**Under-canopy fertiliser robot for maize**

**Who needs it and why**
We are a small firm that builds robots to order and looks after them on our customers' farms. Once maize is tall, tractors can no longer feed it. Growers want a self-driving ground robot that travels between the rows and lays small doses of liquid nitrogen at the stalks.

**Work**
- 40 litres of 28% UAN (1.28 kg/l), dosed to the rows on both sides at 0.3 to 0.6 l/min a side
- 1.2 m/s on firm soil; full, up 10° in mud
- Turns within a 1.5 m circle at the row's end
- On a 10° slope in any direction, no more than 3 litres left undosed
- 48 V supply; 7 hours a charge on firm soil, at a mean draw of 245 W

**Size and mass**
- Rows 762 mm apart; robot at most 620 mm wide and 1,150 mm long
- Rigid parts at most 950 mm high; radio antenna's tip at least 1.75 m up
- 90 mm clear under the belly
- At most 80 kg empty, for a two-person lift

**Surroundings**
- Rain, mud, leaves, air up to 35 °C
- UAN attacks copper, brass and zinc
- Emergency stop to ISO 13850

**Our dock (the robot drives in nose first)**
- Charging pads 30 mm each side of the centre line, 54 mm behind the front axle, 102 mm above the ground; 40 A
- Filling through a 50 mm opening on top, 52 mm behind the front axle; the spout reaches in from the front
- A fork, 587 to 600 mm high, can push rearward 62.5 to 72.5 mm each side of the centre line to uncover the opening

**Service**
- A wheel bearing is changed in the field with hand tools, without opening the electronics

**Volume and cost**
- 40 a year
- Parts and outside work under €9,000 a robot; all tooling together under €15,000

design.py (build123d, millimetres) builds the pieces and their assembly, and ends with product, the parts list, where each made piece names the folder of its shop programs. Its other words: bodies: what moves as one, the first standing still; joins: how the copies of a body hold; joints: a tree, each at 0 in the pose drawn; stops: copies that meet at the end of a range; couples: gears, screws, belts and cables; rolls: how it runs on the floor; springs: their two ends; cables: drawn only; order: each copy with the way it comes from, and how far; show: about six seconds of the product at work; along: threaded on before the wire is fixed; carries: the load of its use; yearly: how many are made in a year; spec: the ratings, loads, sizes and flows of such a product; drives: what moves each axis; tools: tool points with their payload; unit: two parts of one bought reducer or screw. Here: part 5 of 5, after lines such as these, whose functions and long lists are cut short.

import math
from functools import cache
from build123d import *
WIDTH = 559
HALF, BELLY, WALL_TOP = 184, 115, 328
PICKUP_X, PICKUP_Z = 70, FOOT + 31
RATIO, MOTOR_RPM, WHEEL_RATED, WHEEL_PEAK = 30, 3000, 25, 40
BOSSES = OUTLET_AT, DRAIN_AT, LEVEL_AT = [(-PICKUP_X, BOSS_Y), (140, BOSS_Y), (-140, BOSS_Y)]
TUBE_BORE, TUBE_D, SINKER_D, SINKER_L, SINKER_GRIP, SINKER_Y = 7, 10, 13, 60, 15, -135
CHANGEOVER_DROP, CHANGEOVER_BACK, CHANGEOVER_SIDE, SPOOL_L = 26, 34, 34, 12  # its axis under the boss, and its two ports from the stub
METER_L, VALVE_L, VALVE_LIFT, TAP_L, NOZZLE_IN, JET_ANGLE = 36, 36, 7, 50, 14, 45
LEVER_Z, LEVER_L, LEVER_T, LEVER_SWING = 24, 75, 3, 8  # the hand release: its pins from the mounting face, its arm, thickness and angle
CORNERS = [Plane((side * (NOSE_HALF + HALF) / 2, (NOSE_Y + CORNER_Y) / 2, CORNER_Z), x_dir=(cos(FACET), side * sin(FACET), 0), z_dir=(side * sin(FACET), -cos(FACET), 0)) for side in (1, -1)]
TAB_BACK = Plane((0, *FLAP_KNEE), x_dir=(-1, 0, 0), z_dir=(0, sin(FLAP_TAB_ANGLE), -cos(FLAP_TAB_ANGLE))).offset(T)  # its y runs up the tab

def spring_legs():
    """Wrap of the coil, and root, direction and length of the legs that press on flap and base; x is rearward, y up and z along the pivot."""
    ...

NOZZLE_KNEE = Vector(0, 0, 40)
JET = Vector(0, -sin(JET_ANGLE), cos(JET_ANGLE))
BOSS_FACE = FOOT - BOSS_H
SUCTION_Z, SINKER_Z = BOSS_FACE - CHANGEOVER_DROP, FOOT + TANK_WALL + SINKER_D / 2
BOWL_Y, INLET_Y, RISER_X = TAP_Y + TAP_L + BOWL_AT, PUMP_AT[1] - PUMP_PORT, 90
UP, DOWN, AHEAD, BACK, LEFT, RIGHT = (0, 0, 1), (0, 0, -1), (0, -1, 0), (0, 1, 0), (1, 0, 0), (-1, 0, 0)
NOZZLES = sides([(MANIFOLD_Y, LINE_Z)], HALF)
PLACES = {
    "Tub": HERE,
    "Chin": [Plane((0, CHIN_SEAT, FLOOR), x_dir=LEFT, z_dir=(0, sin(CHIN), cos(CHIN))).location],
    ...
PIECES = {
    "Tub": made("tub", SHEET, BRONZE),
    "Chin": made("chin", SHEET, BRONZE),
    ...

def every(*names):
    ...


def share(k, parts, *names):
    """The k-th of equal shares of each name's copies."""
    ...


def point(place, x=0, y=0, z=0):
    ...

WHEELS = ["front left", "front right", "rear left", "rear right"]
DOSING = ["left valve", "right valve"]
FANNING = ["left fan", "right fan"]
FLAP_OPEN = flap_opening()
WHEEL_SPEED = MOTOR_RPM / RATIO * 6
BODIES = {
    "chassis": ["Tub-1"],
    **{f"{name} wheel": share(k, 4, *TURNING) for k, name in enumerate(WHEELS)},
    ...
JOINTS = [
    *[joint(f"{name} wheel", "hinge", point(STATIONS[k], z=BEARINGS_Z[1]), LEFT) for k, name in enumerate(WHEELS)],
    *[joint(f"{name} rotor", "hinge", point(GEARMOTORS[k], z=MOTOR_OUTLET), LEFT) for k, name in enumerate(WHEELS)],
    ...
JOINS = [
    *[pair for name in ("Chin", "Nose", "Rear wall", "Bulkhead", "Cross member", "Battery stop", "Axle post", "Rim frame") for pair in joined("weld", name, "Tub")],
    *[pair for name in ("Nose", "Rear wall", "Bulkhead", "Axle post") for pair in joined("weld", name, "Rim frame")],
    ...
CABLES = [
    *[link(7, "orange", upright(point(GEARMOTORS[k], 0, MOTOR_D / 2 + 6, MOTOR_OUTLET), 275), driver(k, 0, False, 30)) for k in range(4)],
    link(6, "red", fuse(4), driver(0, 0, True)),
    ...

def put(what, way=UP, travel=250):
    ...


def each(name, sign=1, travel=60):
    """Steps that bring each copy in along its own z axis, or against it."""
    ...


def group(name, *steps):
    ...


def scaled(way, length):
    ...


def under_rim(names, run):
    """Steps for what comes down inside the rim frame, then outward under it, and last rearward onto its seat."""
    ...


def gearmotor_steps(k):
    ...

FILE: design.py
def housing_steps(k):
    out, name = (LEFT, RIGHT)[k % 2], WHEELS[k]
    bearing = lambda n: share(2 * k + n, 8, "Bearing inner ring", "Bearing outer ring")
    return [
        group(f"{name} axle", put(share(k, 4, "Axle")), put(bearing(0), out), put(share(k, 4, "Bearing spacer"), out), put(bearing(1), out)),
        group(f"{name} housing", put(share(k, 4, "Bearing housing")), put(f"@{name} axle", out), *[put(share(k, 4, piece), out) for piece in ("Circlip", "Axle O-ring", "Shaft seal", "Seal sleeve")],
              put(share(k, 4, "Housing O-ring"), (RIGHT, LEFT)[k % 2])),
        put(f"@{name} housing", out), put(share(k, 4, "Housing screw"), out),
    ]


def wheel_steps(k):
    out = (LEFT, RIGHT)[k % 2]
    return [put(share(k, 4, "Hub key"), [[0, 0, 8], scaled(out, 60)]), *[put(share(k, 4, *names), out) for names in (["Hub"], ["Hub washer"], ["Axle bolt"], ["Rim", "Tyre"], ["Wheel washer"], ["Wheel bolt"])]]


def corner_steps(k):
    out, name = tuple(round(v, 4) for v in CORNERS[k].z_dir), ("left", "right")[k]
    part = lambda piece, way=out: put(share(k, 2, piece), way)
    return [
        group(f"{name} camera", part("Corner carrier"), part("Corner insert"), part("Side camera"), part("Side camera screw", tuple(scaled(out, -1)))),
        put(f"@{name} camera", [scaled(out, -55), [0, 0, 120]]),
        group(f"{name} bezel", part("Corner bezel"), part("Corner window")),
        part("Corner gasket"), put(f"@{name} bezel", out), part("Corner screw"), part("Corner lamp"),
    ]


# Service: the isolator, the fuses and the brake release are on the side walls. Strainer, shut-off, drain and the bulkhead's plugs are reached through the hatch.
# A hub comes off with one bolt and a housing with four screws, while the gearmotor stays on its post. The radios come off with the tunnel.
ORDER = [
    put("Tub"), put("Chin"), group("nose", put("Nose"), put("Tab nut", BACK, 20)), put("@nose", AHEAD), put("Battery stop"),
    *[step for k in range(4) for step in (group(f"post {k + 1}", put(share(k, 4, "Axle post")), put(share(k, 4, "Post nut"), (RIGHT, LEFT)[k % 2])), put(f"@post {k + 1}"))],
    group("front member", put("Cross member-1"), put(share(0, 2, "Cross member nut"), DOWN)), put("@front member"),
    group("rear member", put("Cross member-2"), put(share(1, 2, "Cross member nut"), DOWN), put("Fan nut", BACK, 15)), put("@rear member"),
    put("Bulkhead"), group("rear wall", put("Rear wall"), put("Hatch nut", AHEAD)), put("@rear wall", BACK),
    group("rim frame", put("Rim frame"), put("Rim nut", DOWN)), put("@rim frame"),
    put("Tow eye", BACK), *under_rim(["Tow eye washer"], 25), *under_rim(["Tow eye nut"], 25),
    group("contact block", put("Contact block"), put("Contact gasket"), put("Contact O-ring", DOWN), put("Charge contact", DOWN)), put("@contact block", DOWN),
    put("Contact insulator"), put("Contact washer"), put("Contact nut"),
    *corner_steps(0), *corner_steps(1),
    group("front camera", put("Front carrier"), put("Bezel insert", AHEAD), put("Lamp insert", BACK), put("Stereo camera", AHEAD), put("Stereo camera screw", BACK), put("Lamp board", BACK), put("Lamp screw", BACK)),
    put("@front camera", [[0, 35, 0], [0, 0, 120]]), *each("Camera plug", -1, 20),
    group("front bezel", put("Front bezel"), put("Front window", BACK), put("Lamp lens", AHEAD)),
    put("Front gasket", AHEAD), put("@front bezel", AHEAD), put("Bezel screw", AHEAD),
    *[step for k in range(4) for step in gearmotor_steps(k) + housing_steps(k)],
    put("Ring terminal"), put("Terminal nut"),
    *under_rim(["Fan frame", "Fan rotor"], 20), *under_rim(["Fan screw"], 35),
    *[put(names, [scaled(way, run), [0, 0, 250]]) for names, way, run in (
        (every("Converter 24 V", "Converter 12 V", "Bus block") + every("Motor driver")[::2], RIGHT, 60), (every("Isolator", "Isolator knob"), RIGHT, 60),
        (every("Vision computer") + every("Motor driver")[1::2], LEFT, 25), (every("Brake release", "Brake release knob"), LEFT, 60))],
    *each("Wall screw"), *each("Heat sink"), *each("Sink screw"),
    put("Battery mat"), put("Battery"),
    group("tray", put("Tray"), put("Tray nut", DOWN), put("Board standoff", DOWN), put("Clamp pad", DOWN),
          put(every("Contactor", "Safety relay", "Wake converter")), put("Unit screw"), put("Control board"), put("Board screw")),
    put("@tray"), put("Tray screw"),
    put("Buffer"), put(share(0, 2, "Buffer screw"), DOWN),
    group("manifold", put("Manifold"), *[put(share(k, 2, "Dosing valve", "Valve plunger"), way) for k, way in enumerate((LEFT, RIGHT))], put("Flow meter", AHEAD), put("Pressure sensor")),
    group("pump plate", put("Pump plate"), put(every("Pump nut", "Manifold nut"), DOWN), put(every("Pump", "Pump rotor")), put("Pump screw"), put("@manifold"), put("Manifold screw"),
          put("Pressure hose"), put("Suction hose", LEFT), {"put": every("Hose clip")[1:4], "in_place": "opened"}),
    put("@pump plate", [[0, -5.5, 0], [0, 0, 250]]), put(share(1, 2, "Buffer screw")),
    put(every("Harness socket", "Bay socket", "Breather"), BACK, 30), put(every("Harness socket nut", "Bay socket nut", "Breather nut"), [[0, -28, 0], [0, 0, 250]]),
    put(every("Bay plug")[2:7], [[0, 15, 0], [0, 0, 250]]),
    *[put([copy], way, 120) for copy, way in zip(every("Nozzle hose"), (LEFT, RIGHT))],
    *[put([copy], [[0, 0, 60], scaled(way, 60), [0, 0, 200]]) for copy, way in zip(every("Nozzle nut"), (RIGHT, LEFT))], *each("Nozzle"), {"put": every("Hose clip")[5:], "in_place": "opened"},
    put("Deck seal"), put("Deck spacer"), put("Deck"), put("Deck screw"), put("Tab screw", AHEAD), put("Tank strip"), put("Mount pad"),
    group("tank", put("Tank"), put("Tank insert", DOWN), put("Ridge insert"), put("Fill neck"), *each("Tank boss", travel=160), put("Tank vent"),
          put("Pickup sinker", [[0, 0, PICKUP_Z - SINKER_Z], [0, 800, 0]]), put("Pickup gland", BACK), put(every("Changeover valve", "Changeover spool"), DOWN), {"put": every("Pickup tube"), "in_place": "threaded"},
          put(every("Shut-off valve", "Shut-off lever"), BACK), put("Strainer", BACK), put("Level sensor", DOWN),
          put(every("Drain valve", "Drain lever"), DOWN), put("Drain hose", DOWN), {"put": ["Hose clip-5"], "in_place": "opened"}),
    put("@tank"), {"put": ["Hose clip-1"], "in_place": "opened"},
    group("tail", put("Tail"), put("Tail insert", DOWN)), put("@tail"),
    *[put(every(name)[k::2], [[0, 0, -30], scaled(way, 120)]) for name in ("Mount sleeve", "Mount washer", "Mount bolt") for k, way in enumerate((LEFT, RIGHT))],
    group("spine base", put("Spine base"), *each("Side nut", travel=10), put("Dock pad"), put("Harness gland"), put("Harness gland nut", DOWN),
          put(every("Canopy camera", "Climate probe"), BACK), put(every("Canopy camera nut", "Climate probe nut"), AHEAD, 40)),
    group("spine wall", put("Spine wall"), put("Wall grommet", AHEAD)),
    put("@spine base"), put("@spine wall"), put("Base screw"),
    group("switch panel", put("Switch panel"), put("Push button"), put("Button nut", DOWN)),
    group("radios", put("Radio plate"), put("Radio standoff", DOWN), put("Radio nut"), put(every("Satellite receiver", "Radio"), DOWN), put("Radio screw", DOWN)),
    group("tunnel", put("Tunnel"), put("Tunnel nut", DOWN), put("@switch panel"), put("Panel screw"), put("Pilot lamp"), put("Pilot lamp nut", DOWN),
          put("Stop button ground"), put(every("Stop button body", "Stop button head")), put("Stop button nut", DOWN), put("Stop button contacts", DOWN), put("Mast gland"), put("Mast gland nut", DOWN),
          put("Stalk foot"), put("Stalk screw"), put("Cable bush"), put("Antenna stalk"), put("Antenna cup"), put("Satellite antenna"), put("Mast spring"), put("Mast washer", DOWN), put("Mast nut-1", DOWN),
          put("@radios", DOWN), put("Roof screw")),
    put("@tunnel"), *each("Side screw"),
    group("flap", put("Fill flap"), put("Flap nut", DOWN), *each("Horn stud", -1, 20), put("Flap plate"), put("Flap screw"), put("Flap seal", DOWN), put("Flap spring"), *each("Pivot sleeve", -1),
          put("Flap horn", [scaled(TAB_BACK.z_dir, 10), [0, 100, 60]]), *each("Horn nut", travel=20)),
    put("@flap", [[0, 0, 4], [0, -250, 0]]), *each("Pivot screw"), *each("Pivot washer", travel=20), *each("Pivot nut", travel=20),
    group("mast", put("Mast bracket"), put(every("Mast ferrule", "Mast")), put("Connector nut", DOWN), put("Mast plug", DOWN), {"put": every("Plug boot"), "in_place": "threaded"}, {"put": every("Cable tie"), "in_place": "tied"}), put("@mast"), put("Mast nut-2"),
    *[step for k in range(4) for step in wheel_steps(k)],
    put("Bay plug-2", [[0, 12, 0], [-28, 0, 0], [0, 300, 0]]), put("Bay plug-1", BACK, 300), put(["Harness plug-1", "Bay plug-8"], BACK, 300), put("Hatch", BACK), put("Hatch screw", BACK),
]

TANK_LITRES, UAN_DENSITY = 40, 1.28
SPRING_TIPS = [[point(place, *(root + way * length)) for root, way, length in spring_legs()[1]] for place in PLACES["Flap spring"]]

product = {
    "name": "Under-canopy fertiliser robot",
    "yearly": 40,
    "pieces": PIECES,
    "bodies": BODIES,
    "joins": JOINS,
    "joints": JOINTS,
    "stops": [
        {"joint": "fill flap", "at": 0, "between": ["Flap seal-1", "Fill neck-1"]},
        {"joint": "fill flap", "at": FLAP_OPEN, "between": ["Fill flap-1", "Spine base-1"]},
        *[{"joint": name.lower(), "at": angle, "between": [f"{name} lever-1", f"{name} valve-1"]} for name in ("Shut-off", "Drain") for angle in (0, 90)],
    ],
    "couples": [
        *[{"follows": f"{name} rotor", "drive": f"{name} wheel", "ratio": RATIO, "between": share(k, 4, "Motor rotor", "Gearbox output"), "unit": True} for k, name in enumerate(WHEELS)],
        *[{"follows": f"{name} release", "drive": "brake release", "ratio": LEVER_SWING / 90, "cable": True} for name in WHEELS],
    ],
    "springs": [{"copy": copy, "from": ["flap", front], "to": ["chassis", back]} for copy, (front, back) in zip(every("Flap spring"), SPRING_TIPS)],
    "drives": [
        *[{"joint": f"{name} wheel", "by": share(k, 4, "Motor", "Motor rotor"), "rated": WHEEL_RATED, "peak": WHEEL_PEAK, "speed": WHEEL_SPEED, "brake": True} for k, name in enumerate(WHEELS)],
        {"joint": "pump", "by": ["Pump-1", "Pump rotor-1"], "rated": 0.11, "peak": 0.3, "speed": 2400 * 6},
        *[{"joint": name, "by": share(k, 2, "Dosing valve", "Valve plunger"), "rated": 12, "peak": 15, "speed": 350} for k, name in enumerate(DOSING)],
        # The tilt sensor chooses the front pickup when the nose or the left side is down, so that 2.4 L at most stay in the tank on 10 degrees.
        {"joint": "pickup valve", "by": ["Changeover valve-1", "Changeover spool-1"], "rated": 10, "peak": 15, "speed": 350},
        *[{"joint": name, "by": share(k, 2, "Fan frame", "Fan rotor"), "rated": 0.002, "peak": 0.004, "speed": 4500 * 6} for k, name in enumerate(FANNING)],
    ],
    "rolls": {"along": AHEAD, "wheels": [[f"{name} wheel", f"Tyre-{k + 1}"] for k, name in enumerate(WHEELS)]},
    "tools": [{"on": "Tank-1", "at": (0, 260, 420), "payload_kg": round(TANK_LITRES * UAN_DENSITY)}],
    "carries": [{"on": ["Tank-1"], "newtons": round(TANK_LITRES * UAN_DENSITY * 9.81)}],
    "cables": CABLES,
    "order": ORDER,
    "show": [
        {"move": {"fill flap": FLAP_OPEN}, "seconds": 0.9},
        {"move": {"fill flap": 0}, "seconds": 0.6},
        {"light": True, "seconds": 0.3},
        {"move": {name: VALVE_LIFT for name in DOSING}, "seconds": 0.2},
        {"move": {"roll": 1100, "pump": 3600, **{name: 3600 for name in FANNING}}, "seconds": 2.4},
        {"move": {name: 0 for name in DOSING}, "seconds": 0.2},
        {"move": {"roll": 0}, "seconds": 2},
    ],
    "spec": {
        "size": [WIDTH, None, None], "grams": 68000,
        "volts": 48, "watts": 245, "run_hours": 7,  # the mean draw on firm soil
        "flows": [
            *[{"of": "fertiliser", "bar": 3, "in": (*OUTLET_AT, BOSS_FACE + 6), "out": point(NOZZLES[k], *(NOZZLE_KNEE + JET * 22)),
               "open": {"shut-off": 0, name: VALVE_LIFT}, "shut": {name: 0}, "bore": 4} for k, name in enumerate(DOSING)],
            {"of": "fertiliser", "bar": 0.03, "in": (PICKUP_X, SINKER_Y + 6, SINKER_Z), "out": (OUTLET_AT[0], BOWL_Y, SUCTION_Z), "open": {"pickup valve": SPOOL_L}, "shut": {"shut-off": 90}, "bore": 4},
            {"of": "fertiliser", "bar": 0.03, "in": (*DRAIN_AT, BOSS_FACE + 6), "out": (*DRAIN_AT, BELLY + 6), "open": {"drain": 90}, "shut": {"drain": 0}, "bore": 4},
        ],
    },
}
